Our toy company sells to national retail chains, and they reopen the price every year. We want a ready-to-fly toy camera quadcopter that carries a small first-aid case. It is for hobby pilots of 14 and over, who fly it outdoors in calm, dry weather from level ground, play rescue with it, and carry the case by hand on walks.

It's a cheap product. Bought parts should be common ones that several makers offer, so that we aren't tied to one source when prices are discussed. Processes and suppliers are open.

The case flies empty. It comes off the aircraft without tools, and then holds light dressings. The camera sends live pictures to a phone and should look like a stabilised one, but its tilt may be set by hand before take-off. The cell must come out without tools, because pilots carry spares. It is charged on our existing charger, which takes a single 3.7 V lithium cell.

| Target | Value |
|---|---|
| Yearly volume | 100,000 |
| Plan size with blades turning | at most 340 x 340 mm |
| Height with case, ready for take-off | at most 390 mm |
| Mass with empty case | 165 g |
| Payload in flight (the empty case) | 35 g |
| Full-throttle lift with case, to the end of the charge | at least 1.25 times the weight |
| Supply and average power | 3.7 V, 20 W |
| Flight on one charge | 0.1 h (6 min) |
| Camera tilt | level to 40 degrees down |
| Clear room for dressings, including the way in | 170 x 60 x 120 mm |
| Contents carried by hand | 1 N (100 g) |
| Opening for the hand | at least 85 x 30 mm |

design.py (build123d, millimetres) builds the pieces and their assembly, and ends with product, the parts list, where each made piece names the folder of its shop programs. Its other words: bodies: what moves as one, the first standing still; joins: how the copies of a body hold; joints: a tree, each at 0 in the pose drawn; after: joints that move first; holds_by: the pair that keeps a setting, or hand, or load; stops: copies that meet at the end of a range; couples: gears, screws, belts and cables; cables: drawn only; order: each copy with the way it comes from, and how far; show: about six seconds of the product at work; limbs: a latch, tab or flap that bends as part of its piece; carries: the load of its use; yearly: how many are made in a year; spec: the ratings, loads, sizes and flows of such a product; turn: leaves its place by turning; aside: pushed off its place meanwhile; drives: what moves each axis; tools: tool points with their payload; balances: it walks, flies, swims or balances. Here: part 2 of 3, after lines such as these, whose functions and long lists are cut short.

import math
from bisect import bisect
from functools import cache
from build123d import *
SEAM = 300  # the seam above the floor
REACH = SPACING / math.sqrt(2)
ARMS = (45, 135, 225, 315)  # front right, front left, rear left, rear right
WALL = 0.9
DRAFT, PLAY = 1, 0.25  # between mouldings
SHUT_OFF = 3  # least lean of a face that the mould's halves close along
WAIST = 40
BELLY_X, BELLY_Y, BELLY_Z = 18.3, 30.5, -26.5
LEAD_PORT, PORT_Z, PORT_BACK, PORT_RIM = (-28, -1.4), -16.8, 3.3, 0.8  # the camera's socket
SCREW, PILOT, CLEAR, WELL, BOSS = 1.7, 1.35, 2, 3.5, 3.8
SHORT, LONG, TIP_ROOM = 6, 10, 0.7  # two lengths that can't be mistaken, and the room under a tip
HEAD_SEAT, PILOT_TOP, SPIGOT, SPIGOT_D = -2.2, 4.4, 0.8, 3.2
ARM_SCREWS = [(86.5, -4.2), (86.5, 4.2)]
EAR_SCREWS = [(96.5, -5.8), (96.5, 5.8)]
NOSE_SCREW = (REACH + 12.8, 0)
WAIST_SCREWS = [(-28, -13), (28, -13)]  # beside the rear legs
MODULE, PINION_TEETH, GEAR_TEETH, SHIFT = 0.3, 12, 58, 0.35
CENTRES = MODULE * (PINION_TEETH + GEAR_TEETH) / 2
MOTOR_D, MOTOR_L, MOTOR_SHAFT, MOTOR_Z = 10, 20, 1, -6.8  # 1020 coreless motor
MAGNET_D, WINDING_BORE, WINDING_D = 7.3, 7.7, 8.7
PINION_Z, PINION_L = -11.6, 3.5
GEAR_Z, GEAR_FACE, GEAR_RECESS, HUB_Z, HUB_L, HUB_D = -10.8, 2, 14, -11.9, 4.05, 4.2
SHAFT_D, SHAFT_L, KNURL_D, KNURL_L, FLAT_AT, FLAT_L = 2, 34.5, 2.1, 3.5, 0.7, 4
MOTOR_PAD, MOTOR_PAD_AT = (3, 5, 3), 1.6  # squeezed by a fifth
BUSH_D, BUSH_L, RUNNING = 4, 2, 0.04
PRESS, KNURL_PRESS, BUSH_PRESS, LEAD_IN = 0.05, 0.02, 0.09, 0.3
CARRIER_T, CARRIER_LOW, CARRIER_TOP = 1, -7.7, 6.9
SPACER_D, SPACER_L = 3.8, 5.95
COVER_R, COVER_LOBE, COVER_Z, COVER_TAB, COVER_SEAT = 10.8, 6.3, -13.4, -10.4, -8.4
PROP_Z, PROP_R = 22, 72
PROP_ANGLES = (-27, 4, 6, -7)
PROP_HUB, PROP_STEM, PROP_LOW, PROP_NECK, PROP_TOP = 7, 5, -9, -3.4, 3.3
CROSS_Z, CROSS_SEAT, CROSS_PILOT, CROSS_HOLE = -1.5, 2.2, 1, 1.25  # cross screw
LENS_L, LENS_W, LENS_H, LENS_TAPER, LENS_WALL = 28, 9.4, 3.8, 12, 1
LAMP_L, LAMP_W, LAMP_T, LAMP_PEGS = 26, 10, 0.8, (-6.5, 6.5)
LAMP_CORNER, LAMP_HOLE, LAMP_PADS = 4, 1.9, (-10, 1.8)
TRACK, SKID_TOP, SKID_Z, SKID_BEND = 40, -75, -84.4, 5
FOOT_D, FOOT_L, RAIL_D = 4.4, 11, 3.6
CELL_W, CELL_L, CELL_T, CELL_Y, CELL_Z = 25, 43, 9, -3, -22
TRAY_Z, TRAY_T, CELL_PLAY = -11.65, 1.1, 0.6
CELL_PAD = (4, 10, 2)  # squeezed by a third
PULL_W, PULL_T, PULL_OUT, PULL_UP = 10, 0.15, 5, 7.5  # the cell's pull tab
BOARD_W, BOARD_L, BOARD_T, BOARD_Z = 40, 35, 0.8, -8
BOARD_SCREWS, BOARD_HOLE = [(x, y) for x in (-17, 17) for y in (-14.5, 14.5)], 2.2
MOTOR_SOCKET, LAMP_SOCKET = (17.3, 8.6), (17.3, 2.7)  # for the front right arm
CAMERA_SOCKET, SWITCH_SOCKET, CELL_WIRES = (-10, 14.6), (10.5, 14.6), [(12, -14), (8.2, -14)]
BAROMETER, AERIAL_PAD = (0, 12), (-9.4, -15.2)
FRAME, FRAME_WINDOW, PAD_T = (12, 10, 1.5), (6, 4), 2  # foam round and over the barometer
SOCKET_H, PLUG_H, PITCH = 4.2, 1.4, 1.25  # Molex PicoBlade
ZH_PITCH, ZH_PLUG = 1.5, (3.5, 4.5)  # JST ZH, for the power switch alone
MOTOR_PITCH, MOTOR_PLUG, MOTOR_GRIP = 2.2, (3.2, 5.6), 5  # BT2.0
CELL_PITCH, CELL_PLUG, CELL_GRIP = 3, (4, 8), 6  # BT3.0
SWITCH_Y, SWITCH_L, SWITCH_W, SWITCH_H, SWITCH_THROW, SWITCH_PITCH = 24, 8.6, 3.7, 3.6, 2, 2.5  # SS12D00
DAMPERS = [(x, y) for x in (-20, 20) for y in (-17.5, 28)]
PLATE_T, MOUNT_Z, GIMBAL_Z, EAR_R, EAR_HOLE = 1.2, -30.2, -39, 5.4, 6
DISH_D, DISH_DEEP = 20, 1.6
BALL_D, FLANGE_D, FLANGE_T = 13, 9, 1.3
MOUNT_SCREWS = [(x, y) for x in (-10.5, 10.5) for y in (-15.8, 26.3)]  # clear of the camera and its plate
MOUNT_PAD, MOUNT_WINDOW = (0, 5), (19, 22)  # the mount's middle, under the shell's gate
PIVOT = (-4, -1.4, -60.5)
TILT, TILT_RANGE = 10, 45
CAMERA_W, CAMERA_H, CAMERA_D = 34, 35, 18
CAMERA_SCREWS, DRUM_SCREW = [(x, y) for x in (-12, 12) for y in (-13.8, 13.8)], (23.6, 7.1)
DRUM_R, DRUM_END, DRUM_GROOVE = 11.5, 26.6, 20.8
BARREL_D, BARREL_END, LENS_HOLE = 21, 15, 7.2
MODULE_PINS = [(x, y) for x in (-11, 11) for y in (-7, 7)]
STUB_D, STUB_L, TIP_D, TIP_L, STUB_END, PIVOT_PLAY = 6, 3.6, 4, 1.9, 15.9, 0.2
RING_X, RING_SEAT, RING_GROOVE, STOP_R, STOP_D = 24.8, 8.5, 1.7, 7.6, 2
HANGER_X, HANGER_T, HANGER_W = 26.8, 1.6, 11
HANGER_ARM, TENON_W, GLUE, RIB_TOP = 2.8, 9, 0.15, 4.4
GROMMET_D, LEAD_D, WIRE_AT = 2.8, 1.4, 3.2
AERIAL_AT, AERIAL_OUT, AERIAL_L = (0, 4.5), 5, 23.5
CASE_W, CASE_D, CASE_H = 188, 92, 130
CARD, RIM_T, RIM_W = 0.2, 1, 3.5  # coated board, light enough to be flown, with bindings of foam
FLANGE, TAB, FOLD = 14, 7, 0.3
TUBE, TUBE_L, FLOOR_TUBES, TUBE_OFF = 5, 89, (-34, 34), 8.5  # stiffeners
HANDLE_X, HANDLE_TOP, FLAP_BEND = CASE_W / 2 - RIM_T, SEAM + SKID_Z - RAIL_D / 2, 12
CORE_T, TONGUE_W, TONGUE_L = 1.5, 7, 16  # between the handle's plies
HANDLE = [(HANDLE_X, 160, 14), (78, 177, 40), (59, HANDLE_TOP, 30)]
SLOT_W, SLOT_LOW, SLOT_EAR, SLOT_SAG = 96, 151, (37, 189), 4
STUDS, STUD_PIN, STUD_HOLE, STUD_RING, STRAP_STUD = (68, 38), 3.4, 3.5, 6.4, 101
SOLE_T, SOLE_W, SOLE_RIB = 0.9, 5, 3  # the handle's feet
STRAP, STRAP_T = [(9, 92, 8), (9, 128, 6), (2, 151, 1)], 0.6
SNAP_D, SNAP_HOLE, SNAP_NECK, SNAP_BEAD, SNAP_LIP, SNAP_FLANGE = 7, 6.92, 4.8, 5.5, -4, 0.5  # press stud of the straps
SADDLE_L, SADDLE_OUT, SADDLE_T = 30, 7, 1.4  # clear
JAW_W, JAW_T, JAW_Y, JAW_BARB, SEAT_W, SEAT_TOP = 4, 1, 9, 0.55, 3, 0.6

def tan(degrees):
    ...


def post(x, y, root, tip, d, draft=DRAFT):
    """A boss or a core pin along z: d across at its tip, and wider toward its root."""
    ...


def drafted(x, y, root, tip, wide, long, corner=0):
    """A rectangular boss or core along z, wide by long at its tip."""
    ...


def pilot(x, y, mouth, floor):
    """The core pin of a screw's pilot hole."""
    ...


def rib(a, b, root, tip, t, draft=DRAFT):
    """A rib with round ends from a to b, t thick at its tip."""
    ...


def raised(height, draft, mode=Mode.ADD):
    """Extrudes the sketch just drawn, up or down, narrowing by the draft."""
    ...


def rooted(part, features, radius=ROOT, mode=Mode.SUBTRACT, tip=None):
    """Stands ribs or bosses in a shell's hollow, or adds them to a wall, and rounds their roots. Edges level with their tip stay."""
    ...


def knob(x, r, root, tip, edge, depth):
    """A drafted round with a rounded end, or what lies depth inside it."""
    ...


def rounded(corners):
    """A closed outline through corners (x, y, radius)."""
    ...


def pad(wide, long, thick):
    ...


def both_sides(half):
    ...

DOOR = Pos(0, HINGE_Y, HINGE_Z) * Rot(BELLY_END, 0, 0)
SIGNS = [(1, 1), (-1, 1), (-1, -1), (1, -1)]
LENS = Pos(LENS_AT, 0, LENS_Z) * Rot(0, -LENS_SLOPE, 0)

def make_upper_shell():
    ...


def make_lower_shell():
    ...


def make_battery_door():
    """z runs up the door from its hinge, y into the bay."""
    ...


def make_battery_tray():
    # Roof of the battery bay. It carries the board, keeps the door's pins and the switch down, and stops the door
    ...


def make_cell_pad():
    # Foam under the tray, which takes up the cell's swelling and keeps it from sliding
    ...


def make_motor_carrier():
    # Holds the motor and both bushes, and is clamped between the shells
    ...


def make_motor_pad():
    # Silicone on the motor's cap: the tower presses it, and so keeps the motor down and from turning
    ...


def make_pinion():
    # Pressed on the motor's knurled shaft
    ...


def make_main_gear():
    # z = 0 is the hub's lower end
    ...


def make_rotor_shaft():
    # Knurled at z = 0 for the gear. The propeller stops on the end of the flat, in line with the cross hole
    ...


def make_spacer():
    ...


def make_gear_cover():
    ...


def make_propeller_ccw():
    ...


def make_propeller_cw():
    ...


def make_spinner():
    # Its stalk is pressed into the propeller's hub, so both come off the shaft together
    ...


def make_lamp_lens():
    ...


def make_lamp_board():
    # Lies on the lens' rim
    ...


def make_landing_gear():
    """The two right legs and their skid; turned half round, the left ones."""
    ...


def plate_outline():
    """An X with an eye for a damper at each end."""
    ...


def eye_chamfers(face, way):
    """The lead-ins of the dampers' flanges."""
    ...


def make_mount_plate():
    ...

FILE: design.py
def make_gimbal_plate():
    x, y = PIVOT[0] + HANGER_X + HANGER_ARM / 2, PIVOT[1]
    wide, long, root = HANGER_ARM + 2 * PLATE_T, TENON_W + 2 * PLATE_T, PLATE_T / 2
    # Ribs from the hanger's socket toward the dampers
    ribs = [((side * 11.5, -11.5), (side * 11.5, 22)) for side in (-1, 1)] + [((-11.5, 17.5), (11.5, 17.5)), ((x, y - TENON_W / 2 - 0.5), (1, -7)), ((x, y + TENON_W / 2 + 0.5), (11.5, 6))]
    with BuildPart() as plate:
        Box(2 * WAIST, 2 * WAIST, PLATE_T, align=(Align.CENTER, Align.CENTER, Align.MIN))
        add([drafted(x, y, root, RIB_TOP, wide, long, root), *(rib(a, b, root, RIB_TOP - 0.4, 1.1) for a, b in ribs)])
        fillet(plate.edges(Select.NEW).filter_by_position(Axis.Z, PLATE_T - 0.01, PLATE_T + 0.01), root)
        with BuildSketch():
            add(plate_outline())
            add(rounded([(8, y - 7.5, 0), (x + wide / 2 + 0.3, y - 6.5, 1), (x + wide / 2 + 0.3, y + 6.5, 1), (8, y + 14, 0)]))  # outrigger for the hanger
        extrude(amount=RIB_TOP, mode=Mode.INTERSECT)
        rooted(plate, post(*MOUNT_PAD, root, -DISH_DEEP, DISH_D, 3), root, Mode.ADD)  # imitation yaw motor
        add(post(*MOUNT_PAD, PLATE_T, PLATE_T - DISH_DEEP, DISH_D - 2 * PLATE_T, 3), mode=Mode.SUBTRACT)
        fillet(plate.edges(Select.LAST).sort_by(Axis.Z)[0], root)
        add([drafted(x, y, 0, RIB_TOP, HANGER_ARM + GLUE, TENON_W + GLUE), *eye_chamfers(PLATE_T, -1)], mode=Mode.SUBTRACT)
        with BuildSketch(Plane.XY.offset(-2)):  # way for the aerial
            with Locations((PIVOT[0] + AERIAL_AT[0], -7)):
                SlotOverall(26, 6, rotation=90)
        extrude(amount=2 + PLATE_T, mode=Mode.SUBTRACT)
    return plate.part


def damper_section(inside):
    """The hollow of a damper, or its outside; z = 0 is the ball's middle."""
    half = (MOUNT_Z - GIMBAL_Z - PLATE_T) / 2
    neck, end, r = half + PLATE_T, half + PLATE_T + FLANGE_T, BALL_D / 2
    if inside:
        upper = [(r - 0.9, half - 0.9, 2.2), (EAR_HOLE / 2 - 1, half - 0.9, 0.4), (EAR_HOLE / 2 - 1, end, 0), (0, end, 0)]
    else:
        upper = [(r, half, 3.1), (EAR_HOLE / 2, half, 0), (EAR_HOLE / 2, neck, 0), (FLANGE_D / 2, neck, 0), (FLANGE_D / 2, end, 0.8), (0, end, 0)]
    return Plane.XZ * rounded([*upper, *((x, -z, edge) for x, z, edge in reversed(upper))])


def make_damper():
    with BuildPart() as damper:
        revolve(damper_section(False), Axis.Z)
        revolve(damper_section(True), Axis.Z, mode=Mode.SUBTRACT)
    return damper.part


def make_hanger():
    """z runs along the tilt axis from the camera's middle, y up."""
    low = GIMBAL_Z - PIVOT[2]
    stop = math.radians(TILT_RANGE / 2)
    with BuildPart() as hanger:
        with BuildSketch(Plane.XY.offset(HANGER_X)):
            Circle(DRUM_R)
        extrude(amount=HANGER_T)
        with BuildSketch(Plane.XY.offset(HANGER_X)):
            wide, tenon, top = HANGER_W / 2, TENON_W / 2, low + RIB_TOP
            add(rounded(both_sides([(wide, -wide, wide - 0.5), (wide, low, 0), (tenon, low, 0), (tenon, top, 0.6)])))
        extrude(amount=HANGER_ARM)
        with BuildSketch(Plane.XZ):  # the stub runs in the drum's end and in the wall of the camera's box
            root, tip = HANGER_X - STUB_L, STUB_END + TIP_L
            Polygon((0, HANGER_X), (0, STUB_END), (TIP_D / 2, STUB_END), (TIP_D / 2, tip), (STUB_D / 2, root), (STUB_D / 2, HANGER_X), align=None)
        revolve(axis=Axis.Z)
        add(post(STOP_R * math.sin(stop), STOP_R * math.cos(stop), HANGER_X, HANGER_X - 1.6, STOP_D, 0))
        add(pilot(0, 0, STUB_END, STUB_END - 0.5 + SHORT + TIP_ROOM), mode=Mode.SUBTRACT)
    return hanger.part


# ================================================================ camera: z is its line of sight, y down, x the tilt axis
@cache
def camera_form(side, depth):
    """The front (1) or back (-1) half's outside, or what lies depth inside it."""
    with BuildPart() as drum:
        with BuildSketch():
            a, b, r = CAMERA_W / 2 - 0.4 + depth, DRUM_END - depth, DRUM_R - depth
            groove = [] if depth else [(DRUM_GROOVE + 0.5, r, 0), (DRUM_GROOVE, r - 0.3, 0), (DRUM_GROOVE - 0.5, r, 0)]
            add(rounded([(a - 0.2, 0, 0), (b + 0.1, 0, 0), (b - 0.1, r, 0), *groove, (a, r, 0)]))
        revolve(axis=Axis((0, 0, 0), (side, 0, 0)), revolution_arc=180)
    with BuildPart() as form:
        with BuildSketch():
            RectangleRounded(CAMERA_W - 2 * depth, CAMERA_H - 2 * depth, 3 - depth)
        raised(side * (CAMERA_D / 2 - depth), 1.5)
        fillet(form.faces().sort_by(Axis((0, 0, 0), (0, 0, side)))[-1].edges(), 1.3 - depth)
        add(drum.part)
        if side > 0:
            add(knob(0, BARREL_D / 2, 2, BARREL_END, 1.6, depth))
    return form.part


def camera_wells(more=0):
    return [post(x, y, -DRUM_R, HEAD_SEAT + more / 2, WELL + 2 * more) for x, y in [*CAMERA_SCREWS, DRUM_SCREW]]


def make_camera_half(side):
    top = side * DRUM_R
    with BuildPart() as room:
        add(camera_form(side, WALL))
        size = BOSS if side > 0 else WELL + 1.8
        add([rib((x, y), (x, y * 1.3), top, 0, size) for x, y in CAMERA_SCREWS], mode=Mode.SUBTRACT)
        add(rib(DRUM_SCREW, (DRUM_END, DRUM_SCREW[1]), top, 0, size), mode=Mode.SUBTRACT)
        add([post(x, y, top, side * 0.5, 2.2) for x, y in MODULE_PINS], mode=Mode.SUBTRACT)
        add(rib((RING_X, -RING_SEAT / 2), (RING_X, DRUM_SCREW[1]), top, 0, 3.6), mode=Mode.SUBTRACT)
    along = lambda x, length, d: Solid.make_cylinder(d / 2, length, Plane((x, 0, 0), x_dir=(0, 0, -side), z_dir=(1, 0, 0)))
    with BuildPart() as half:
        add(camera_form(side, 0))
        add(room.part, mode=Mode.SUBTRACT)
        add(along(RING_X - RING_GROOVE / 2, RING_GROOVE, RING_SEAT) + along(RING_X - 3, 6, STUB_D + PIVOT_PLAY), mode=Mode.SUBTRACT)
        add([along(-CAMERA_W / 2 - 1, 3, GROMMET_D), Pos(0, WIRE_AT, 0) * along(-CAMERA_W / 2 - 1, 3, 0.9), along(CAMERA_W / 2 - 2, 4, TIP_D + PIVOT_PLAY)], mode=Mode.SUBTRACT)  # lead, aerial wire, and the inner bearing
        with BuildSketch(Plane.YZ.offset(DRUM_END - WALL - 0.6)):  # the stop pin's notch
            with Locations((-STOP_R + 0.35, 0)):
                Rectangle(STOP_D + 1.2, 2 * STOP_R * math.sin(math.radians(TILT_RANGE / 2)) + STOP_D)
        extrude(amount=2, mode=Mode.SUBTRACT)
        if side > 0:
            add([post(x, y, 0, -SPIGOT, SPIGOT_D) for x, y in CAMERA_SCREWS] + [post(x, y, 0.5, -0.3, 1.2, 0) for x, y in MODULE_PINS])
            add([pilot(x, y, -1, PILOT_TOP) for x, y in [*CAMERA_SCREWS, DRUM_SCREW]], mode=Mode.SUBTRACT)
            add(post(0, 0, BARREL_END - 2, BARREL_END, LENS_HOLE, 0), mode=Mode.SUBTRACT)
        else:
            add(camera_wells() + [post(*AERIAL_AT, top, -6, 5 - PRESS, 0)], mode=Mode.SUBTRACT)
            add([post(x, y, -3, 0, CLEAR, 0) for x, y in [*CAMERA_SCREWS, DRUM_SCREW]], mode=Mode.SUBTRACT)
            add([post(x, y, 0, -SPIGOT - 0.2, SPIGOT_D + PLAY) for x, y in CAMERA_SCREWS], mode=Mode.SUBTRACT)
    return half.part


def make_camera_front():
    return make_camera_half(1)


def make_camera_back():
    return make_camera_half(-1)


# ================================================================ boards
def make_flight_board():
    # Lies level at the middle of the rotors
    with BuildPart() as board:
        with BuildSketch():
            RectangleRounded(BOARD_W, BOARD_L, 2)
            with Locations(*BOARD_SCREWS):
                Circle(BOARD_HOLE / 2, mode=Mode.SUBTRACT)
        extrude(amount=BOARD_T)
    return board.part


def make_barometer_frame():
    # Stuck on the board round the barometer, whose port stays open in the window
    with BuildPart() as frame:
        add(pad(*FRAME))
        add(pad(*FRAME_WINDOW, FRAME[2]), mode=Mode.SUBTRACT)
    return frame.part


def make_barometer_pad():
    # Open-cell foam without adhesive, stuck to the frame only. It breathes, and keeps the rotors' draught off
    return pad(*FRAME[:2], PAD_T)


# ================================================================ first-aid case
WRAP_X, WRAP_Y = HANDLE_X, CASE_D / 2 - RIM_T
LID_Z, PLY = CASE_H + SOLE_T, CORE_T / 2 + CARD
HANDLE_LOW = LID_Z + CARD + FLAP_BEND
END_Y, END_LOW, END_TOP = WRAP_Y - CARD, CARD, CASE_H - CARD
TAB_CLEAR = 1.5  # from the end's corners


def make_case_wrap():
    """Front, bottom and back. The lid's rivets drop into the holes of its flanges."""
    t, y = CARD, WRAP_Y
    with BuildPart() as wrap:
        with BuildSketch(Plane.YZ):
            add(rounded(both_sides([(y, 0, FOLD + t), (y, CASE_H, FOLD + t), (y - FLANGE, CASE_H, 0), (y - FLANGE, CASE_H - t, 0), (y - t, CASE_H - t, FOLD), (y - t, t, FOLD)])))
        extrude(amount=WRAP_X, both=True)
        with BuildSketch(Plane.XY.offset(CASE_H)):
            with GridLocations(2 * STUDS[0], 2 * STUDS[1], 2, 2):
                Circle((STUD_RING + 2 * PLAY) / 2)
        extrude(amount=-t, mode=Mode.SUBTRACT)
    return wrap.part


def make_case_end():
    """y is up, z = 0 its outside. Four tabs fold inward, to be glued into the wrap."""
    t, middle, high = CARD, (END_LOW + END_TOP) / 2, (END_TOP - END_LOW) / 2
    channel = lambda half: rounded(both_sides([(half, 0, FOLD + t), (half, -TAB, 0), (half - t, -TAB, 0), (half - t, -t, FOLD)]))
    with BuildPart() as end:
        for plane, half, other in ((Plane.XZ.offset(-middle), END_Y, high), (Plane((0, middle, 0), x_dir=(0, 1, 0), z_dir=(1, 0, 0)), high, END_Y)):
            with BuildSketch(plane):
                add(channel(half))
            extrude(amount=other - TAB_CLEAR, both=True)
        with BuildSketch():
            with Locations((0, STRAP_STUD)):
                Circle(SNAP_HOLE / 2)
        extrude(amount=-t, mode=Mode.SUBTRACT)
    return end.part


def make_case_rib():
    # Square tube of board. Two carry the floor, and two behind each end back its press stud
    with BuildPart() as tube:
        with BuildSketch():
            RectangleRounded(TUBE, TUBE, FOLD + CARD)
            RectangleRounded(TUBE - 2 * CARD, TUBE - 2 * CARD, FOLD, mode=Mode.SUBTRACT)
        extrude(amount=TUBE_L / 2, both=True)
    return tube.part


def binding_outline(half, inset=0):
    return both_sides([(half - inset, z, 1 if inset else 0.5) for z in (inset, CASE_H - inset)])


def binding(half):
    with BuildPart() as rim:
        with BuildSketch():
            add(rounded(binding_outline(half)))
            add(rounded(binding_outline(half, RIM_W)), mode=Mode.SUBTRACT)
        extrude(amount=RIM_T)
    return rim.part


def make_end_frame():
    """The binding round an end."""
    return binding(CASE_D / 2)


def make_face_rim():
    """The binding round the front or the back."""
    return binding(WRAP_X)


def slot_outline(more=0):
    """The hand slot's corners: x, height, radius. Its upper edge bellies down between two ears."""
    x, (ear, top) = SLOT_W / 2 + more, SLOT_EAR
    return both_sides([(0.45 * x, SLOT_LOW - more, 50 + more), (x, SLOT_LOW + 4 - more * 0.86, 8 + more), (x, top - 8 + more * 0.5, 14 + more), (ear + more * 0.25, top + more * 1.1, 2 + more), (ear / 3, top - SLOT_SAG + more, 130 - more)])


def make_case_flap():
    """Half of the lid, which curves up into one ply of the handle."""
    t, inner = CARD, -CORE_T / 2
    with BuildPart() as flap:
        with BuildSketch(Plane.YZ):
            add(rounded([(-WRAP_Y, LID_Z, 0), (inner, LID_Z, FLAP_BEND + t), (inner, HANDLE_TOP + 1, 0), (-PLY, HANDLE_TOP + 1, 0), (-PLY, LID_Z + t, FLAP_BEND), (-WRAP_Y, LID_Z + t, 0)]))
        extrude(amount=HANDLE_X, both=True)
        with BuildSketch(Plane.XZ):
            add(rounded(both_sides([(HANDLE_X, CASE_H, 0), *HANDLE])))
            add(rounded(slot_outline()), mode=Mode.SUBTRACT)
        extrude(amount=CASE_D, both=True, mode=Mode.INTERSECT)
        with BuildSketch(Plane.XY.offset(LID_Z)):
            with Locations((-STUDS[0], -STUDS[1]), (STUDS[0], -STUDS[1])):
                Circle(STUD_HOLE / 2)
        extrude(amount=t, mode=Mode.SUBTRACT)
    return flap.part


def core_outline():
    """The handle's outline, less the room for the tongues of feet, straps and saddles."""
    foot, saddle, half = STUDS[0], TRACK + SADDLE_OUT + SADDLE_T / 2, TONGUE_W / 2 + PLAY
    up, strap, down = HANDLE_LOW + TONGUE_L + PLAY, STRAP[-1][1], HANDLE_TOP - TONGUE_L - PLAY
    (edge, shoulder, _), waist, (corner, _, _) = HANDLE
    lower = [(foot - half, HANDLE_LOW, 0), (foot - half, up, 1), (foot + half, up, 1), (foot + half, HANDLE_LOW, 0), (edge - 12, HANDLE_LOW, 0), (edge - 12, strap, 1), (edge - 1, strap, 0), (edge - 2, shoulder + 1, 3)]
    upper = [waist, (corner + 5, HANDLE_TOP - 10.5, 12), (saddle + half, HANDLE_TOP - 3, 0), (saddle + half, down, 1), (saddle - half, down, 1), (saddle - half, HANDLE_TOP - 0.3, 0)]
    return both_sides(lower + upper)


def make_handle_core():
    # Pads the handle and keeps its plies apart, which makes it stiff enough for the aircraft to stand on
    with BuildPart() as core:
        with BuildSketch():
            add(rounded(core_outline()))
            add(rounded(slot_outline()), mode=Mode.SUBTRACT)
        extrude(amount=CORE_T)
    return core.part


def make_handle_foot():
    # Riveted under both flaps, it spans the case from front to back; its tongue is glued between the plies
    y, reach = STUDS[1], WRAP_Y - FLANGE - 1
    with BuildPart() as foot:
        with BuildSketch():
            Rectangle(SOLE_W, 2 * y)
            with Locations((0, -y - 1.5), (0, y + 1.5)):
                RectangleRounded(9, 2 * (WRAP_Y - y - 1.5), 2.5)
            with Locations((0, -y), (0, y)):
                Circle(STUD_HOLE / 2, mode=Mode.SUBTRACT)
        extrude(amount=SOLE_T)
        add(rib((0, -reach), (0, reach), 0, -SOLE_RIB, SOLE_T))
        with BuildSketch(Plane.XY.offset(SOLE_T)):
            Rectangle(TONGUE_W, CORE_T)
        raised(HANDLE_LOW + TONGUE_L - LID_Z, 0.5)
        with BuildSketch(Plane.YZ):  # gusset in the flare of the plies
            Polygon((-6.5, SOLE_T), (6.5, SOLE_T), (0, SOLE_T + 7.5), align=None)
        extrude(amount=SOLE_T / 2, both=True)
        with BuildSketch():
            Rectangle(TONGUE_W, CORE_T)
        extrude(amount=SOLE_T)
    return foot.part


def jaw_outline():
    """The saddle's spring jaw, which reaches over the rail and hooks behind it."""
    r, back = RAIL_D / 2, SADDLE_OUT + SADDLE_T
    hook = math.sqrt(r * r - (r - JAW_BARB) ** 2) + 0.2
    return [(back, r, 0), (back, r + JAW_T, 0), (-hook - 1.6, r + JAW_T, 0), (-hook - 1.6, r + 0.3, 0), (-hook, r - JAW_BARB, 0), (-0.9, r, 0)]


def seat_outline():
    """The saddle's seat, which the rail lies on and against."""
    r, back = RAIL_D / 2, SADDLE_OUT + SADDLE_T
    return [(back, SEAT_TOP, 0), (r, SEAT_TOP, 0), (r, -r, r - 0.2), (-1, -r, 0), (-2.4, -r - 0.5, 0), (-2.4, -r - 1.2, 0), (r + 0.6, -r - 1.2, 0), (SADDLE_OUT, -r, 0), (back, -r, 0)]


def saddle_band(y, wide, level, tip):
    """A band across the saddle, wide at a level, whose sides lean together toward its tip for the mould's shut-off."""
    root, lean = level - math.copysign(2, tip - level), math.copysign(tan(SHUT_OFF), tip - level)
    with BuildPart() as band:
        with BuildSketch(Plane.YZ):
            with Locations((y, 0)):
                add(rounded(both_sides([(wide / 2 - (z - level) * lean, z, 0) for z in (root, tip)])))
        extrude(amount=SADDLE_L, both=True)
    return band.part


def saddle_bands(side, high, low):
    """The bands of one side's jaw and seat."""
    return saddle_band(side * JAW_Y, JAW_W, RAIL_D / 2, high), saddle_band(side * (SADDLE_L - SEAT_W) / 2, SEAT_W, SEAT_TOP, low)


def make_saddle():
    # Clips on a skid from the outside, about the rail's axis. The seats carry the standing aircraft, the jaws the flying case;
    # squeezing the skids together lets the case go. The tongue is glued between the handle's plies
    r, x, half = RAIL_D / 2, SADDLE_OUT + SADDLE_T / 2, SADDLE_L / 2
    with BuildPart() as saddle:
        for end in (-r, r + JAW_T):
            with BuildSketch(Plane.XY.offset(SEAT_TOP)):
                with Locations((x, 0)):
                    Rectangle(SADDLE_T, SADDLE_L)
            extrude(amount=end - SEAT_TOP)
        with BuildSketch(Plane.XY.offset(-r)):
            with Locations((x, 0)):
                Rectangle(TONGUE_W, CORE_T)
        raised(-TONGUE_L, 0.5)
        with BuildSketch(Plane.XZ):
            Polygon((x - TONGUE_W / 2, -r), (x + TONGUE_W / 2, -r), (SADDLE_OUT + SADDLE_T, 1.2), (SADDLE_OUT, 1.2), align=None)
        extrude(amount=CORE_T / 2, both=True)
        for side in (-1, 1):
            for outline, band in zip((jaw_outline(), seat_outline()), saddle_bands(side, r + 2, -r - 2)):
                with BuildPart():
                    with BuildSketch(Plane.XZ):
                        add(rounded(outline))
                    extrude(amount=SADDLE_L, both=True)
                    add(band, mode=Mode.INTERSECT)
    return saddle.part


def handle_rim_outline():
    """The binding's corners, along the handle's edge and back RIM_W inside it."""
    outer = both_sides([(HANDLE_X, HANDLE_LOW, 0), *HANDLE])
    inner = []
    for k, (x, z, r) in enumerate(outer):
        ways = [(Vector(b[:2]) - Vector(a[:2])).normalized() for a, b in zip(outer[max(k - 1, 0) : k + 1], outer[max(k - 1, 0) + 1 : k + 2])]
        a, b = ways[0], ways[-1]
        step = Vector(-a.Y - b.Y, a.X + b.X) * RIM_W / (1 + a.dot(b))
        inner.append((x + step.X, z + step.Y, r and r - math.copysign(RIM_W, a.cross(b).Z)))
    return outer + inner[::-1]


def make_handle_rim():
    with BuildPart() as rim:
        extrude(rounded(handle_rim_outline()), RIM_T)
    return rim.part


def make_slot_rim():
    with BuildPart() as rim:
        with BuildSketch():
            add(rounded(slot_outline(RIM_W)))
            add(rounded(slot_outline()), mode=Mode.SUBTRACT)
        extrude(amount=RIM_T)
    return rim.part


def make_side_strap():
    """y is up, z = 0 its inside. It springs out to open the press stud."""
    low, top = HANDLE_LOW + 0.5, STRAP[-1][1] - 0.5
    with BuildPart() as strap:
        with BuildSketch():
            add(rounded(both_sides(STRAP)))
            with Locations((0, STRAP_STUD)):
                Circle(STUD_HOLE / 2, mode=Mode.SUBTRACT)
        extrude(amount=STRAP_T)
        with BuildSketch():  # tongue, glued between the handle's plies
            with Locations((0, (low + top) / 2)):
                Rectangle(CORE_T, top - low)
        raised(-12, 0.5)
    return strap.part


# ================================================================ bought parts
def turned(*corners):
    with BuildPart() as part:
        with BuildSketch(Plane.XZ):
            add(rounded([(*c, 0)[:3] for c in corners]))
        revolve(axis=Axis.Z)
    return part.part


def make_screw(length, d=SCREW):
    """Pan-head screw for plastics, with a cross recess."""
    head, high = 0.94 * d, 0.83 * d
    with BuildPart() as screw:
        add(turned((0, -length), (0.1 * d, -length), (d / 2, 0.8 * d - length), (d / 2, 0), (head, 0), (head, 0.58 * high), (0.69 * head, high), (0, high)))
        with BuildSketch(Plane.XY.offset(high)):
            Rectangle(d, 0.22 * d)
            Rectangle(0.22 * d, d)
        extrude(amount=-0.45 * d, mode=Mode.SUBTRACT)
    return screw.part


def make_motor():
    """Can, magnet and end cap; z = 0 is the face that the shaft leaves."""
    r, bore = MOTOR_D / 2, MOTOR_SHAFT / 2 + 0.02
    return turned((bore, 0), (r, 0, 0.4), (r, MOTOR_L - 1.2), (r - 0.2, MOTOR_L - 1.2), (r - 0.2, MOTOR_L), (0, MOTOR_L), (0, 17.5), (r - 0.45, 17.5), (r - 0.45, 1.5), (MAGNET_D / 2, 1.5), (MAGNET_D / 2, 15), (bore, 15))


def make_motor_rotor():
    """Shaft and self-supporting winding."""
    r, inner, outer = MOTOR_SHAFT / 2, WINDING_BORE / 2, WINDING_D / 2
    return turned((0, -5), (r, -5), (r, 15.2), (inner, 15.2), (inner, 2.5), (outer, 2.5), (outer, 16.2), (1, 16.2), (1, 17.3), (0, 17.3))


def block(x, y, z, edge=0):
    with BuildPart() as part:
        Box(x, y, z, align=(Align.CENTER, Align.CENTER, Align.MIN))
        if edge:
            fillet(part.edges(), edge)
    return part.part


def make_bush():
    bore, r = SHAFT_D / 2, BUSH_D / 2
    end = [(bore + 0.1, 0), (r - 0.2, 0), (r, 0.2)]
    return turned((bore, 0.1), *end, *((x, BUSH_L - z) for x, z in reversed(end)), (bore, BUSH_L - 0.1))


def make_cell():
    """With its pull tab, which is folded up behind the plug and springs out when the door opens."""
    rear, t = -CELL_L / 2, PULL_T
    y, fold = rear - PULL_OUT, 0.8
    with BuildPart() as cell:
        add(block(CELL_W, CELL_L, CELL_T, 1.5))
        with BuildSketch(Plane.YZ):
            Polygon((rear + 2, 0), (rear + 2, t), (y + t, t), (y + t, PULL_UP), (y - fold, PULL_UP), (y - fold, 1.5), (y - fold + t, 1.5), (y - fold + t, PULL_UP - t), (y, PULL_UP - t), (y, 0), align=None)
        extrude(amount=PULL_W / 2, both=True)
    return cell.part


def socket_width(pins, pitch=PITCH):
    return pitch * (pins - 1) + (3 if pitch <= ZH_PITCH else 4.3)


def make_socket(pins, pitch=PITCH, size=(3.2, SOCKET_H), back=0):
    """A shrouded header with a key slot, open toward +z; back is the length that takes crimped wires."""
    wide = socket_width(pins, pitch)
    with BuildPart() as socket:
        add(Pos(0, 0, -back) * block(wide, size[0], size[1] + back))
        add(Pos(0, 0, 1) * block(wide - 1, size[0] - 1, size[1]), mode=Mode.SUBTRACT)
        add(Pos(0, size[0] / 2, 1.6) * block(1, 2, size[1]), mode=Mode.SUBTRACT)
    return socket.part


def make_camera_port():
    with BuildPart() as port:
        add(make_socket(3, back=PORT_BACK))
        add(Pos(0, 0, -PORT_BACK) * block(socket_width(3) + 2 * PORT_RIM, 3.2 + 2 * PORT_RIM, PORT_RIM))
    return port.part


def make_plug(pins, pitch=PITCH, size=(3.2, SOCKET_H), grip=PLUG_H):
    """The plug for that header, as it sits in it."""
    wide = socket_width(pins, pitch)
    with BuildPart() as plug:
        add(Pos(0, 0, 1) * block(wide - 1 + PRESS, size[0] - 1 + PRESS, size[1] - 1))
        add(Pos(0, size[0] / 2 - 0.5, 1.8) * block(0.9, 1, size[1] - 1.8))
        add(Pos(0, 0, size[1]) * block(wide - 0.2, size[0] - 0.2, grip))
    return plug.part


def make_grommet():
    """z = 0 is the camera's side."""
    bore, neck = LEAD_D / 2, GROMMET_D / 2
    return turned((bore, -0.8), (neck + 0.6, -0.8, 0.3), (neck + 0.6, 0), (neck, 0), (neck, WALL + 0.05), (neck + 0.6, WALL + 0.05), (neck + 0.6, WALL + 0.85, 0.3), (bore, WALL + 0.85))


def make_switch():
    with BuildPart() as switch:
        add(block(SWITCH_L, SWITCH_W, SWITCH_H))
        add(block(SWITCH_THROW + 1.5, 1.56, 0.8), mode=Mode.SUBTRACT)
        add(Pos(0, 0, 0.8) * block(SWITCH_THROW + 4, 2.6, 1.26), mode=Mode.SUBTRACT)
        add([Pos(x, 0, SWITCH_H) * block(0.5, 0.8, 2.5) for x in (-SWITCH_PITCH, 0, SWITCH_PITCH)])
    return switch.part


def make_switch_slider():
    with BuildPart() as slider:
        add([Pos(0, 0, -3.6) * block(1.5, 1.5, 4.5), Pos(0, 0, 0.8) * block(3.8, 2.5, 1.26)])
    return slider.part


def make_camera_module():
    """Board, radio shield, lens holder and lens."""
    with BuildPart() as module:
        with BuildSketch():
            RectangleRounded(27, 18.5, 1.5)
            with Locations(*MODULE_PINS):
                Circle(0.75, mode=Mode.SUBTRACT)
        extrude(amount=0.5, both=True)
        add([Pos(0, 0, 0.5) * block(10, 10, 5), Pos(0, 0, -2.5) * block(16, 13, 2), Pos(-11.5, 0, -2.5) * block(3, 6, 2)])
        add(turned((0, 5.5), (3.5, 5.5), (3.5, BARREL_END - 0.3), (2.6, BARREL_END - 0.3), (1.6, BARREL_END - 1), (0, BARREL_END - 0.8)))
    return module.part


def make_aerial():
    """Stub aerial with a knuckle; z = 0 is the camera's back, and the whip points to -y."""
    with BuildPart() as aerial:
        add(turned((0, 2.8), (2.2, 2.8), (2.9, WALL + 0.3), (2.9, WALL), (2.5, WALL), (2.5, 0), (4.2, 0), (4.2, -1.2, 0.4), (3, -1.2), (3, -AERIAL_OUT - 3, 2), (0, -AERIAL_OUT - 3)))
        add(Pos(0, 0, -AERIAL_OUT) * Rot(90, 0, 0) * turned((0, 0), (2.7, 0), (2.7, 8), (2.4, 8.5), (2, AERIAL_L, 1.6), (0, AERIAL_L)))
    return aerial.part


def make_wire_aerial():
    # A quarter wave of insulated wire for the radio
    with BuildPart() as wire:
        with BuildLine(Plane.XZ) as path:
            FilletPolyline((0, 0), (0, 11), (21, 11), radius=4)
        with BuildSketch():
            Circle(0.4)
        sweep(path=path.line)
    return wire.part


def make_friction_ring():
    with BuildPart() as ring:
        Torus((STUB_D + 1.5) / 2, 0.75)
    return ring.part


def make_pivot_washer():
    return turned((CLEAR / 2, 0), (4, 0), (4, 0.5), (CLEAR / 2, 0.5))


def make_stud_cap():
    r = STUD_PIN / 2
    return turned((0, -4), (r - 0.4, -4), (r, -3.4), (r, 0), (5.5, 0), (5.5, 0.8), (3, 2.4, 5), (0, 2.4))

def make_stud_socket():
    """The ring that is pressed on a cap's pin for good, which makes a rivet of it."""
    bore = (STUD_PIN - PRESS) / 2
    return turned((bore, -1.5), (STUD_RING / 2, -1.5, 0.5), (STUD_RING / 2, 0), (bore, 0))


def make_snap_stud():
    """The male half of a press stud, which its cap rivets to the strap; z = 0 is the outside of the case's end."""
    bore, neck, bead, top = (STUD_PIN - PRESS) / 2, SNAP_NECK / 2, SNAP_BEAD / 2, 2 * SNAP_FLANGE
    return turned((bore, top), (4.5, top), (4.5, SNAP_FLANGE), (neck, SNAP_FLANGE), (neck, SNAP_LIP), (bead, SNAP_LIP - 0.45), (bead, SNAP_LIP - 0.6), (neck - 0.2, SNAP_LIP - 1.9), (bore, SNAP_LIP - 1.9))


def make_snap_socket():
    """The female half, with four spring fingers. Its ring rivets it into the case's end."""
    r, lip, root = SNAP_D / 2, SNAP_NECK / 2, -1
    with BuildPart() as socket:
        add(turned((r - 0.1, SNAP_FLANGE), (5, SNAP_FLANGE), (5, 0), (r, 0), (r, root), (r - 0.1, root - 0.2), (r - 0.1, SNAP_LIP - 0.45), (lip + 0.35, SNAP_LIP - 0.45), (lip, SNAP_LIP), (r - 0.55, SNAP_LIP + 1.1), (r - 0.55, 0)))
        with BuildSketch(Plane.XY.offset(root)):
            Rectangle(2 * SNAP_D, 3)
            Rectangle(3, 2 * SNAP_D)
        extrude(amount=SNAP_LIP, mode=Mode.SUBTRACT)
    return socket.part


def make_snap_ring():
    bore = (SNAP_D - PRESS) / 2
    return turned((bore, -0.8), (5.5, -0.8, 0.3), (5.5, 0), (bore, 0))


# ================================================================ places
AIR = Pos(0, 0, SEAM)
ARM = [AIR * Rot(0, 0, angle) for angle in ARMS]
POD = [arm * Pos(REACH, 0, 0) for arm in ARM]
ROTOR = [Pos(pod.position) * Rot(0, 0, angle) for pod, angle in zip(POD, PROP_ANGLES)]
MOTOR = [pod * Pos(-CENTRES, 0, MOTOR_Z) for pod in POD]
UP = Rot(180, 0, 0)  # a screw that is driven upward
BOARD = AIR * Pos(0, 0, BOARD_Z + BOARD_T)
HEADERS = [BOARD * Pos(sx * x, sy * y) * Rot(0, 0, 90) for x, y in (MOTOR_SOCKET, LAMP_SOCKET) for sx, sy in SIGNS]
SWITCH_HEADER = BOARD * Pos(*SWITCH_SOCKET)
# The cell's plug and the socket on the board's flying lead are stowed across the bay, right behind the door
CELL_HEADER = AIR * Pos((CELL_PLUG[1] + CELL_GRIP) / 2, CELL_Y - CELL_L / 2 - CELL_PLUG[0] / 2 - 0.4, CELL_Z + PULL_T + socket_width(2, CELL_PITCH) / 2) * Rot(0, -90, 0)
PORT = AIR * Pos(*LEAD_PORT, PORT_Z + SOCKET_H) * UP * Rot(0, 0, 90)
SWITCH = AIR * Pos(0, SWITCH_Y, BELLY_Z + WALL)
CAMERA = AIR * Pos(*PIVOT) * Rot(-90 - TILT, 0, 0)
HANGER = AIR * Pos(*PIVOT) * Location(Plane.YZ)
ENDS = [Rot(0, 0, turn) * Location(Plane.YZ.offset(WRAP_X)) for turn in (0, 180)]
FACES = [Rot(0, 0, turn) * Location(Plane.XZ.offset(WRAP_Y)) for turn in (0, 180)]
PLIES = [Rot(0, 0, turn) * Location(Plane.XZ.offset(PLY)) for turn in (0, 180)]
SNAPS = [end * Pos(0, STRAP_STUD, 0) for end in ENDS]
RIVETS = [Pos(sx * STUDS[0], sy * STUDS[1], LID_Z + CARD) for sx, sy in SIGNS]
STUD = RIVETS + [snap * Pos(0, 0, 2 * SNAP_FLANGE + STRAP_T) for snap in SNAPS]
TUBES = [Pos(x, 0, CARD + TUBE / 2) * Rot(90, 0, 0) for x in FLOOR_TUBES] + [snap * Pos(0, side * TUBE_OFF, -CARD - TUBE / 2) * Rot(0, 90, 0) for snap in SNAPS for side in (-1, 1)]
SADDLES = [Rot(0, 0, turn) * Pos(TRACK, 0, SEAM + SKID_Z) for turn in (180, 0)]

if __name__ == "__main__":
    screw6, screw10, prop_screw = make_screw(SHORT), make_screw(LONG), make_screw(5, 1.2)
    carrier, bush, pinion, gear, shaft, spacer, cover = make_motor_carrier(), make_bush(), make_pinion(), make_main_gear(), make_rotor_shaft(), make_spacer(), make_gear_cover()
    motor, motor_rotor, ccw, cw, spinner = make_motor(), make_motor_rotor(), make_propeller_ccw(), make_propeller_cw(), make_spinner()
    lens, lamp, landing_gear, motor_pad, damper, socket, plug = make_lamp_lens(), make_lamp_board(), make_landing_gear(), make_motor_pad(), make_damper(), make_socket(2), make_plug(2)
    motor_socket, motor_plug = make_socket(2, MOTOR_PITCH, MOTOR_PLUG), make_plug(2, MOTOR_PITCH, MOTOR_PLUG, MOTOR_GRIP)
    end, flap, handle_rim, slot_rim, strap = make_case_end(), make_case_flap(), make_handle_rim(), make_slot_rim(), make_side_strap()
    end_frame, face_rim, tube, foot, saddle = make_end_frame(), make_face_rim(), make_case_rib(), make_handle_foot(), make_saddle()
    stud_cap, stud_socket, snap_stud, snap_socket, snap_ring = make_stud_cap(), make_stud_socket(), make_snap_stud(), make_snap_socket(), make_snap_ring()
    assembly = Compound(children=[
        AIR * make_lower_shell(),  # Lower shell-1
        AIR * make_upper_shell(),  # Upper shell-1
        *[arm * Pos(u, v, HEAD_SEAT) * UP * screw6 for arm in ARM for u, v in ARM_SCREWS + EAR_SCREWS],  # Shell screw
        *[AIR * Pos(x, y, HEAD_SEAT) * UP * screw6 for x, y in WAIST_SCREWS],  # Shell screw
        AIR * DOOR * make_battery_door(),  # Battery door-1
        AIR * make_battery_tray(),  # Battery tray-1
        AIR * Pos(0, 0, TRAY_Z - CELL_PAD[2]) * make_cell_pad(),  # Cell pad-1
        AIR * Pos(0, CELL_Y, CELL_Z) * make_cell(),  # Battery-1
        BOARD * Pos(0, 0, -BOARD_T) * make_flight_board(),  # Flight board-1
        BOARD * Pos(*BAROMETER) * make_barometer_frame(),  # Barometer frame-1
        BOARD * Pos(*BAROMETER, FRAME[2]) * make_barometer_pad(),  # Barometer pad-1
        BOARD * Pos(*AERIAL_PAD) * Rot(0, 0, 90) * make_wire_aerial(),  # Wire aerial-1
        *[BOARD * Pos(x, y) * screw10 for x, y in BOARD_SCREWS],  # Board screw
        *[place * motor_socket for place in HEADERS[:4]],  # Motor socket
        *[place * motor_plug for place in HEADERS[:4]],  # Motor plug
        *[place * socket for place in HEADERS[4:]],  # Socket
        *[place * plug for place in HEADERS[4:]],  # Plug
        SWITCH_HEADER * make_socket(2, ZH_PITCH, ZH_PLUG),  # Switch socket-1
        SWITCH_HEADER * make_plug(2, ZH_PITCH, ZH_PLUG),  # Switch plug-1
        BOARD * Pos(*CAMERA_SOCKET) * make_socket(3),  # Camera socket-1
        BOARD * Pos(*CAMERA_SOCKET) * make_plug(3),  # Camera plug-1
        PORT * make_camera_port(),  # Camera port-1
        PORT * make_plug(3),  # Camera plug-2
        CELL_HEADER * make_socket(2, CELL_PITCH, CELL_PLUG),  # Battery socket-1
        CELL_HEADER * make_plug(2, CELL_PITCH, CELL_PLUG, CELL_GRIP),  # Battery plug-1
        SWITCH * make_switch(),  # Power switch-1
        SWITCH * Pos(SWITCH_THROW / 2, 0, 0) * make_switch_slider(),  # Switch slider-1
        *[pod * carrier for pod in POD],  # Motor carrier
        *[pod * Pos(0, 0, z) * bush for pod in POD for z in (CARRIER_LOW, CARRIER_TOP - BUSH_L)],  # Bush
        *[place * motor for place in MOTOR[0::2]],  # Motor CCW
        *[place * motor_rotor for place in MOTOR[0::2]],  # Motor CCW rotor
        *[place * motor for place in MOTOR[1::2]],  # Motor CW
        *[place * motor_rotor for place in MOTOR[1::2]],  # Motor CW rotor
        *[place * Pos(MOTOR_PAD_AT, 0, MOTOR_L) * motor_pad for place in MOTOR],  # Motor pad
        *[pod * Pos(-CENTRES, 0, PINION_Z) * pinion for pod in POD],  # Pinion
        *[pod * Pos(0, 0, HUB_Z) * Rot(0, 0, 180 / GEAR_TEETH) * gear for pod in POD],  # Main gear
        *[rotor * Pos(0, 0, HUB_Z) * shaft for rotor in ROTOR],  # Rotor shaft
        *[rotor * Pos(0, 0, PROP_Z + PROP_LOW - SPACER_L) * spacer for rotor in ROTOR],  # Spacer
        *[rotor * Pos(0, 0, PROP_Z) * ccw for rotor in ROTOR[0::2]],  # Propeller CCW
        *[rotor * Pos(0, 0, PROP_Z) * cw for rotor in ROTOR[1::2]],  # Propeller CW
        *[rotor * Pos(0, CROSS_SEAT, PROP_Z + CROSS_Z) * Rot(-90, 0, 0) * prop_screw for rotor in ROTOR],  # Propeller screw
        *[rotor * Pos(0, 0, PROP_Z + PROP_TOP) * spinner for rotor in ROTOR],  # Spinner
        *[pod * cover for pod in POD],  # Gear cover
        *[arm * Pos(*NOSE_SCREW, COVER_SEAT) * UP * screw10 for arm in ARM],  # Nose screw
        *[arm * LENS * lens for arm in ARM[:2]],  # Front lens
        *[arm * LENS * lens for arm in ARM[2:]],  # Rear lens
        *[arm * LENS * Pos(0, 0, LENS_H + LAMP_T) * UP * lamp for arm in ARM],  # Lamp board
        *[AIR * Rot(0, 0, turn) * landing_gear for turn in (180, 0)],  # Landing gear
        AIR * Pos(0, 0, MOUNT_Z) * make_mount_plate(),  # Mount plate-1
        *[AIR * Pos(x, y, MOUNT_Z) * UP * screw6 for x, y in MOUNT_SCREWS],  # Short screw
        *[AIR * Pos(x, y, (MOUNT_Z + GIMBAL_Z + PLATE_T) / 2) * damper for x, y in DAMPERS],  # Damper
        AIR * Pos(0, 0, GIMBAL_Z) * make_gimbal_plate(),  # Gimbal plate-1
        HANGER * make_hanger(),  # Hanger-1
        HANGER * Pos(0, 0, RING_X) * make_friction_ring(),  # Friction ring-1
        HANGER * Pos(0, 0, STUB_END - 0.5) * make_pivot_washer(),  # Pivot washer-1
        HANGER * Pos(0, 0, STUB_END - 0.5) * UP * screw6,  # Short screw-5
        CAMERA * make_camera_front(),  # Camera front-1
        CAMERA * make_camera_back(),  # Camera back-1
        CAMERA * make_camera_module(),  # Camera module-1
        CAMERA * Pos(*AERIAL_AT, -CAMERA_D / 2) * make_aerial(),  # Aerial-1
        CAMERA * Pos(-CAMERA_W / 2, 0, 0) * Rot(0, 90, 0) * make_grommet(),  # Grommet-1
        *[CAMERA * Pos(x, y, HEAD_SEAT) * UP * screw6 for x, y in [*CAMERA_SCREWS, DRUM_SCREW]],  # Camera screw
        Pos(0, 0, 0) * make_case_wrap(),  # Case wrap-1
        *[place * end for place in ENDS],  # Case end
        *[place * tube for place in TUBES],  # Case rib
        *[place * end_frame for place in ENDS],  # End frame
        *[place * face_rim for place in FACES],  # Face rim
        *[place * snap_socket for place in SNAPS],  # Snap socket
        *[place * Pos(0, 0, -CARD) * snap_ring for place in SNAPS],  # Snap ring
        *[Rot(0, 0, turn) * flap for turn in (0, 180)],  # Case flap
        Location(Plane.XZ.offset(-CORE_T / 2)) * make_handle_core(),  # Handle core-1
        *[Pos(way * STUDS[0], 0, CASE_H) * foot for way in (1, -1)],  # Handle foot
        *[place * saddle for place in SADDLES],  # Saddle
        *[place * handle_rim for place in PLIES],  # Handle rim
        *[place * slot_rim for place in PLIES],  # Slot rim
        *[place * Pos(0, 0, 2 * SNAP_FLANGE) * strap for place in ENDS],  # Side strap
        *[place * stud_cap for place in STUD],  # Stud cap
        *[place * Pos(0, 0, -CARD - SOLE_T) * stud_socket for place in RIVETS],  # Stud socket
        *[place * snap_stud for place in SNAPS],  # Snap stud
    ])


# ================================================================ the product
def spot(place, *point):
    return [round(v, 2) for v in (place * Pos(*point)).position]


def way(place, *direction):
    return [round(v, 3) for v in (place * Pos(Vector(*direction).normalized())).position - place.position]


def on(body, place, point, direction):
    return [body, spot(place, *point), way(place, *direction)]


def copies(piece, first, last=None):
    return [f"{piece}-{k}" for k in (range(1, first + 1) if last is None else range(first, last + 1))]


def put(names, place, direction, travel):
    return {"put": [names] if isinstance(names, str) else names, "from": way(place, *direction), "travel": travel}


def made(name, material, finish, **more):
    return {name: {"folder": name.lower().replace(" ", "_"), "material": material, "finish": finish, **more}}


def bought(name, article, material, finish, grams, **more):
    return {name: {"bought": article, "material": material, "finish": finish, "grams": grams, **more}}


RED, SILVER, BLACK, WHITE = "#c4121a paint", "#c4c6ca paint", "#1a1a1c plastic", "#eeeef2 plastic"
NAMES = ("front right", "front left", "rear left", "rear right")
HANDS = [("CCW", 1), ("CW", 1), ("CCW", 2), ("CW", 2)]  # a motor stands head down and is geared once, so it has its propeller's hand
PROPELLERS = [f"Propeller {prop}-{n}" for prop, n in HANDS]
MOTORS = [[f"Motor {hand}-{n}", f"Motor {hand} rotor-{n}"] for hand, n in HANDS]
LENSES = [f"{end} lens-{n}" for end in ("Front", "Rear") for n in (1, 2)]
EACH = list(enumerate(NAMES, 1))
ABOVE, BELOW = (0, 0, 1), (0, 0, -1)
PLUG_TOP = SOCKET_H + PLUG_H


def arm_leads(k):
    """Two motor wires and two lamp wires, from their plugs along arm k."""
    arm, (sx, sy), leads = ARM[k], SIGNS[k], []
    out, side, can, cap = (1, 0, 0), -sx * sy, REACH - CENTRES - MOTOR_D / 2, MOTOR_Z + MOTOR_L
    for v, colour in zip((1, -1), ("red", "blue") if HANDS[k][0] == "CW" else ("white", "black")):
        start = on("frame", HEADERS[k], (v * sx * MOTOR_PITCH / 2, 0, MOTOR_PLUG[1] + MOTOR_GRIP), ABOVE)
        run = [((26, side * 4.5 + v * 0.8, 8.5), out), ((58, v * 1.6, 3.4), out), ((80, v * 1.5, 3), out), ((can - 7, v * 0.45, 2.6), out), ((can - 3, v * 0.45, 2.6), out), ((can - 0.55, v * 0.45, 5), ABOVE), ((can - 0.55, v * 0.45, cap - 0.6), ABOVE), ((can + 1.75, v * 0.45, cap + 1.7), out), ((can + 3.95, v * 0.45, cap), (0.27, 0, -1))]
        leads.append({"d": 0.85, "finish": f"{colour} plastic", "through": [start, *(on("frame", arm, *p) for p in run)]})
    for v, colour in zip((1, -1), ("red", "black")):
        start = on("frame", HEADERS[4 + k], (v * sx * PITCH / 2, 0, PLUG_TOP), ABOVE)
        run = [on("frame", arm, (19.5, side * 11.6 + v * 0.5, 1.5), (1, -side * 0.4, 0)), on("frame", arm, (28, side * 5 + v * 0.5, 0), (1, -side * 0.5, -0.1)), on("frame", arm, (46, v * 1.8, -2.5), (1, 0, -0.2))]
        leads.append({"d": 0.6, "finish": f"{colour} plastic", "through": [start, *run, on("frame", arm * LENS, (LAMP_PADS[0], -v * LAMP_PADS[1], LENS_H + LAMP_T), BELOW)]})
    return leads


def cell_leads():
    """The board's flying lead, which is long enough for its socket to hang outside the door, and the cell's own."""
    leads, rear = [], CELL_Y - CELL_L / 2
    for v, (x, y), colour in zip((1, -1), CELL_WIRES, ("red", "black")):
        at, rise = (v * CELL_PITCH / 2, 0), rear - 2.6 - v
        slack = [on("frame", AIR, (12.4, rise, -11), ABOVE), on("frame", AIR, (x + 0.2, rise, -1), ABOVE), on("frame", AIR, (x, (rise + y) / 2, 5), (0, 1, 0)), on("frame", BOARD, (x, y, 5), BELOW)]
        arch = [on("frame", AIR, (-12.4, rise, -11.5), ABOVE), on("frame", AIR, (-9.5, rear - v * 1.2, -6), (1, 0.8, 0)), on("frame", AIR, (-6.5, rear + 3 - v, CELL_Z + CELL_T), BELOW)]
        leads.append({"d": 1.8, "finish": f"{colour} plastic", "through": [on("frame", CELL_HEADER, (*at, 0), BELOW), *slack, on("frame", BOARD, (x, y, 0), BELOW)]})
        leads.append({"d": 1.8, "finish": f"{colour} plastic", "through": [on("frame", CELL_HEADER, (*at, CELL_PLUG[1] + CELL_GRIP), ABOVE), *arch]})
    return leads


def drive_steps(k):
    return [{"put": [f"Motor carrier-{k}"]}, put(f"Bush-{2 * k - 1}", AIR, BELOW, 6), put(f"Bush-{2 * k}", AIR, ABOVE, 6), put(MOTORS[k - 1], AIR, ABOVE, 22), put(f"Pinion-{k}", AIR, BELOW, 6), put(f"Motor pad-{k}", AIR, ABOVE, 6)]


def end_steps(k):
    end, tubes = ENDS[k - 1], copies("Case rib", 2 * k + 1, 2 * k + 2)
    steps = [{"put": [f"Case end-{k}"]}, put(f"Snap socket-{k}", end, ABOVE, 10), put([f"Snap ring-{k}", *tubes], end, BELOW, 15)]
    return [{"group": f"end {k}", "steps": steps}, put(f"@end {k}", end, ABOVE, 15), put(f"End frame-{k}", end, ABOVE, 10)]


def strap_steps(k):
    end = ENDS[k - 1]
    steps = [{"put": [f"Side strap-{k}"]}, put(f"Stud cap-{4 + k}", end, ABOVE, 10), put(f"Snap stud-{k}", end, BELOW, 10)]
    return [{"group": f"strap {k}", "steps": steps}, put(f"@strap {k}", end, ABOVE, 20)]


product = {
    "name": "Toy camera quadcopter with first-aid case",
    "yearly": 100000,
    "pieces": {
        **made("Upper shell", "ABS", RED),
        **made("Lower shell", "ABS", RED),
        **made("Battery door", "ABS", RED),
        **made("Battery tray", "ABS", BLACK),
        **made("Motor carrier", "PA6", BLACK),
        **made("Pinion", "PA6", WHITE),
        **made("Main gear", "acetal (POM)", WHITE),
        **made("Rotor shaft", "stainless steel 304", "stainless steel"),
        **made("Spacer", "acetal (POM)", WHITE),
        **made("Gear cover", "PP", BLACK),
        **made("Motor pad", "silicone", "black rubber"),
        **made("Cell pad", "foam", "black foam"),
        **made("Propeller CCW", "PP", "#2a2a2c plastic"),
        **made("Propeller CW", "PP", "#2a2a2c plastic"),
        **made("Spinner", "ABS", SILVER),
        **made("Front lens", "PC", "#a01016 plastic", folder="lamp_lens"),
        **made("Rear lens", "PC", "#e6e4e0 plastic", folder="lamp_lens"),
        **made("Lamp board", "FR4", WHITE),
        **made("Flight board", "FR4", "#b01c20 plastic"),
        **made("Barometer frame", "foam", "black foam"),
        **made("Barometer pad", "foam", "black foam"),
        **made("Landing gear", "PP", BLACK),
        **made("Mount plate", "ABS", "#d2d3d6 plastic"),
        **made("Gimbal plate", "ABS", "#d2d3d6 plastic"),
        **made("Hanger", "ABS", SILVER),
        **made("Damper", "silicone", "black rubber"),
        **made("Camera front", "ABS", SILVER),
        **made("Camera back", "ABS", SILVER),
        **made("Case wrap", "card", WHITE),
        **made("Case end", "card", WHITE),
        **made("End frame", "foam", WHITE),
        **made("Face rim", "foam", WHITE),
        **made("Case flap", "card", WHITE),
        **made("Handle core", "foam", WHITE),
        **made("Handle foot", "ABS", WHITE),
        **made("Saddle", "PC", "clear"),
        **made("Handle rim", "foam", WHITE),
        **made("Slot rim", "foam", WHITE),
        **made("Side strap", "PA6", WHITE),
        **{name: {"bought": f"TAPPING {size}", "finish": "blackened steel"} for name, size in (("Shell screw", "1.7x6"), ("Camera screw", "1.7x6"), ("Short screw", "1.7x6"), ("Board screw", "1.7x10"), ("Nose screw", "1.7x10"), ("Propeller screw", "1.2x5"))},
        **bought("Motor CW", "coreless motor 1020 3.7 V 4 A KV13500, clockwise, knurled shaft", "steel", "nickel", 6),
        **bought("Motor CW rotor", "coreless motor 1020 3.7 V 4 A KV13500, clockwise, knurled shaft", "copper", "copper", 1),
        **bought("Motor CCW", "coreless motor 1020 3.7 V 4 A KV13500, anticlockwise, knurled shaft", "steel", "nickel", 6),
        **bought("Motor CCW rotor", "coreless motor 1020 3.7 V 4 A KV13500, anticlockwise, knurled shaft", "copper", "copper", 1),
        **bought("Battery", "lithium-polymer cell 902543 3.7 V 650 mAh 45C (90C burst) with protection circuit, thermistor and pull tab", "aluminium", "aluminium", 18),
        **bought("Bush", "oil-filled sintered bronze bush 2 x 4 x 2", "sintered bronze", "bronze", 0.12),
        **bought("Motor socket", "BT2.0 header 2-pin 9 A, upright", "PA6", WHITE, 0.25),
        **bought("Motor plug", "BT2.0 plug 2-pin 9 A", "PA6", WHITE, 0.2),
        **bought("Socket", "PicoBlade header 1.25 mm 2-pin", "PA6", WHITE, 0.06),
        **bought("Plug", "PicoBlade plug 1.25 mm 2-pin", "PA6", WHITE, 0.04),
        **bought("Switch socket", "JST ZH header B2B-ZR 1.5 mm 2-pin", "PA6", WHITE, 0.08),
        **bought("Switch plug", "JST ZH plug ZHR-2 1.5 mm 2-pin", "PA6", WHITE, 0.05),
        **bought("Camera socket", "PicoBlade header 1.25 mm 3-pin", "PA6", WHITE, 0.08),
        **bought("Camera port", "wire-to-wire receptacle 1.25 mm 3-pin, with mounting rim", "PA6", WHITE, 0.12),
        **bought("Grommet", "cable grommet 1.4 x 2.8", "rubber", "black rubber", 0.03),
        **bought("Camera plug", "PicoBlade plug 1.25 mm 3-pin", "PA6", WHITE, 0.05),
        **bought("Battery socket", "BT3.0 cable socket 2-pin 15 A (30 A burst)", "PA6", WHITE, 0.45),
        **bought("Battery plug", "BT3.0 cable plug 2-pin 15 A (30 A burst)", "PA6", WHITE, 0.4),
        **bought("Power switch", "slide switch SS12D00 50 V 0.5 A", "steel", "nickel", 0.25),
        **bought("Switch slider", "slide switch SS12D00 50 V 0.5 A", "acetal (POM)", BLACK, 0.04),
        **bought("Camera module", "Wi-Fi camera module 0.3 MP 3.7 V 0.6 W", "FR4", BLACK, 3),
        **bought("Aerial", "stub aerial 2.4 GHz", "TPE", BLACK, 0.8),
        **bought("Wire aerial", "wire aerial 2.4 GHz, 31 mm", "copper", WHITE, 0.05),
        "Friction ring": {"bought": "ORING 6x1.5", "finish": "black rubber"},
        **bought("Pivot washer", "washer 1.9 x 8 x 0.5", "steel", "zinc steel", 0.19),
        **bought("Case rib", "square paper tube 5 x 5 x 0.2, 89 long", "card", WHITE, 0.23),
        **bought("Stud cap", "plastic rivet cap 11, pin 3.4 x 4", "acetal (POM)", WHITE, 0.3),
        **bought("Stud socket", "plastic rivet ring 6.4 for a pin of 3.4", "acetal (POM)", WHITE, 0.05),
        **bought("Snap stud", "stud of a plastic press stud 10, light action 4 N", "acetal (POM)", WHITE, 0.13),
        **bought("Snap socket", "socket of a plastic press stud 10, light action 4 N", "acetal (POM)", WHITE, 0.07),
        **bought("Snap ring", "backing ring of a plastic press stud 10", "acetal (POM)", WHITE, 0.06),
    },
    "bodies": {
        "frame": ["Lower shell-1"],
        **{f"{name} rotor": [PROPELLERS[k - 1], *(f"{piece}-{k}" for piece in ("Rotor shaft", "Main gear", "Spacer", "Spinner", "Propeller screw"))] for k, name in EACH},
        **{f"{name} motor": [MOTORS[k - 1][1], f"Pinion-{k}"] for k, name in EACH},
        "camera": ["Camera front-1", "Camera back-1", "Camera module-1", "Aerial-1", "Grommet-1", *copies("Camera screw", 5)],
        "door": ["Battery door-1"],
        "slider": ["Switch slider-1"],
    },
    "joins": [
        *([f"Bush-{n}", f"Motor carrier-{k}", "press"] for k, _ in EACH for n in (2 * k - 1, 2 * k)),
        *([MOTORS[k - 1][0], f"Motor carrier-{k}", "press"] for k, _ in EACH),
        *([f"Pinion-{k}", MOTORS[k - 1][1], "press"] for k, _ in EACH),
        *([f"Main gear-{k}", f"Rotor shaft-{k}", "press"] for k, _ in EACH),
        *([f"Spinner-{k}", PROPELLERS[k - 1], "press"] for k, _ in EACH),
        *([f"Motor pad-{k}", MOTORS[k - 1][0], "glue"] for k, _ in EACH),
        *([f"Landing gear-{k}", "Lower shell-1", "snap"] for k in (1, 2)),
        *([f"{kind}-{k}", "Flight board-1", "solder"] for kind, count in (("Motor socket", 4), ("Socket", 4), ("Switch socket", 1), ("Camera socket", 1), ("Wire aerial", 1)) for k in range(1, count + 1)),
        # Plugs hold by their contact springs and detents
        *([f"Motor plug-{k}", f"Motor socket-{k}", "press"] for k, _ in EACH),
        *([f"Plug-{k}", f"Socket-{k}", "press"] for k, _ in EACH),
        ["Switch plug-1", "Switch socket-1", "press"],
        ["Camera plug-1", "Camera socket-1", "press"],
        ["Camera plug-2", "Camera port-1", "press"],
        ["Battery plug-1", "Battery socket-1", "press"],
        ["Camera port-1", "Lower shell-1", "glue"],
        ["Cell pad-1", "Battery tray-1", "glue"],
        ["Barometer frame-1", "Flight board-1", "glue"],
        ["Barometer pad-1", "Barometer frame-1", "glue"],
        ["Hanger-1", "Gimbal plate-1", "glue"],
        ["Aerial-1", "Camera back-1", "snap"],
        *([f"{piece}-{k}", "Case wrap-1", "glue"] for piece in ("Case end", "Case rib", "Face rim") for k in (1, 2)),
        *([other, f"Case end-{k}", "glue"] for k in (1, 2) for other in (f"End frame-{k}", *copies("Case rib", 2 * k + 1, 2 * k + 2))),
        *([f"{rim}-{k}", f"Case flap-{k}", "glue"] for rim in ("Handle rim", "Slot rim") for k in (1, 2)),
        *([other, f"Case flap-{k}", "glue"] for k in (1, 2) for other in ("Handle core-1", *copies("Handle foot", 2), *copies("Side strap", 2), *copies("Saddle", 2))),
        *([f"Stud cap-{k}", f"Stud socket-{k}", "press"] for k in range(1, 5)),
        # Each half of a press stud is riveted to its own side. They shut with 4 N and open with 7 N, and the lid then lifts off
        *(join for k in (1, 2) for join in ([f"Stud cap-{4 + k}", f"Snap stud-{k}", "press"], [f"Snap socket-{k}", f"Snap ring-{k}", "press"], [f"Snap socket-{k}", f"Case end-{k}", "press"], [f"Snap stud-{k}", f"Snap socket-{k}", "snap"])),
        *([f"Saddle-{k}", f"Landing gear-{k}", "snap"] for k in (1, 2)),
    ],
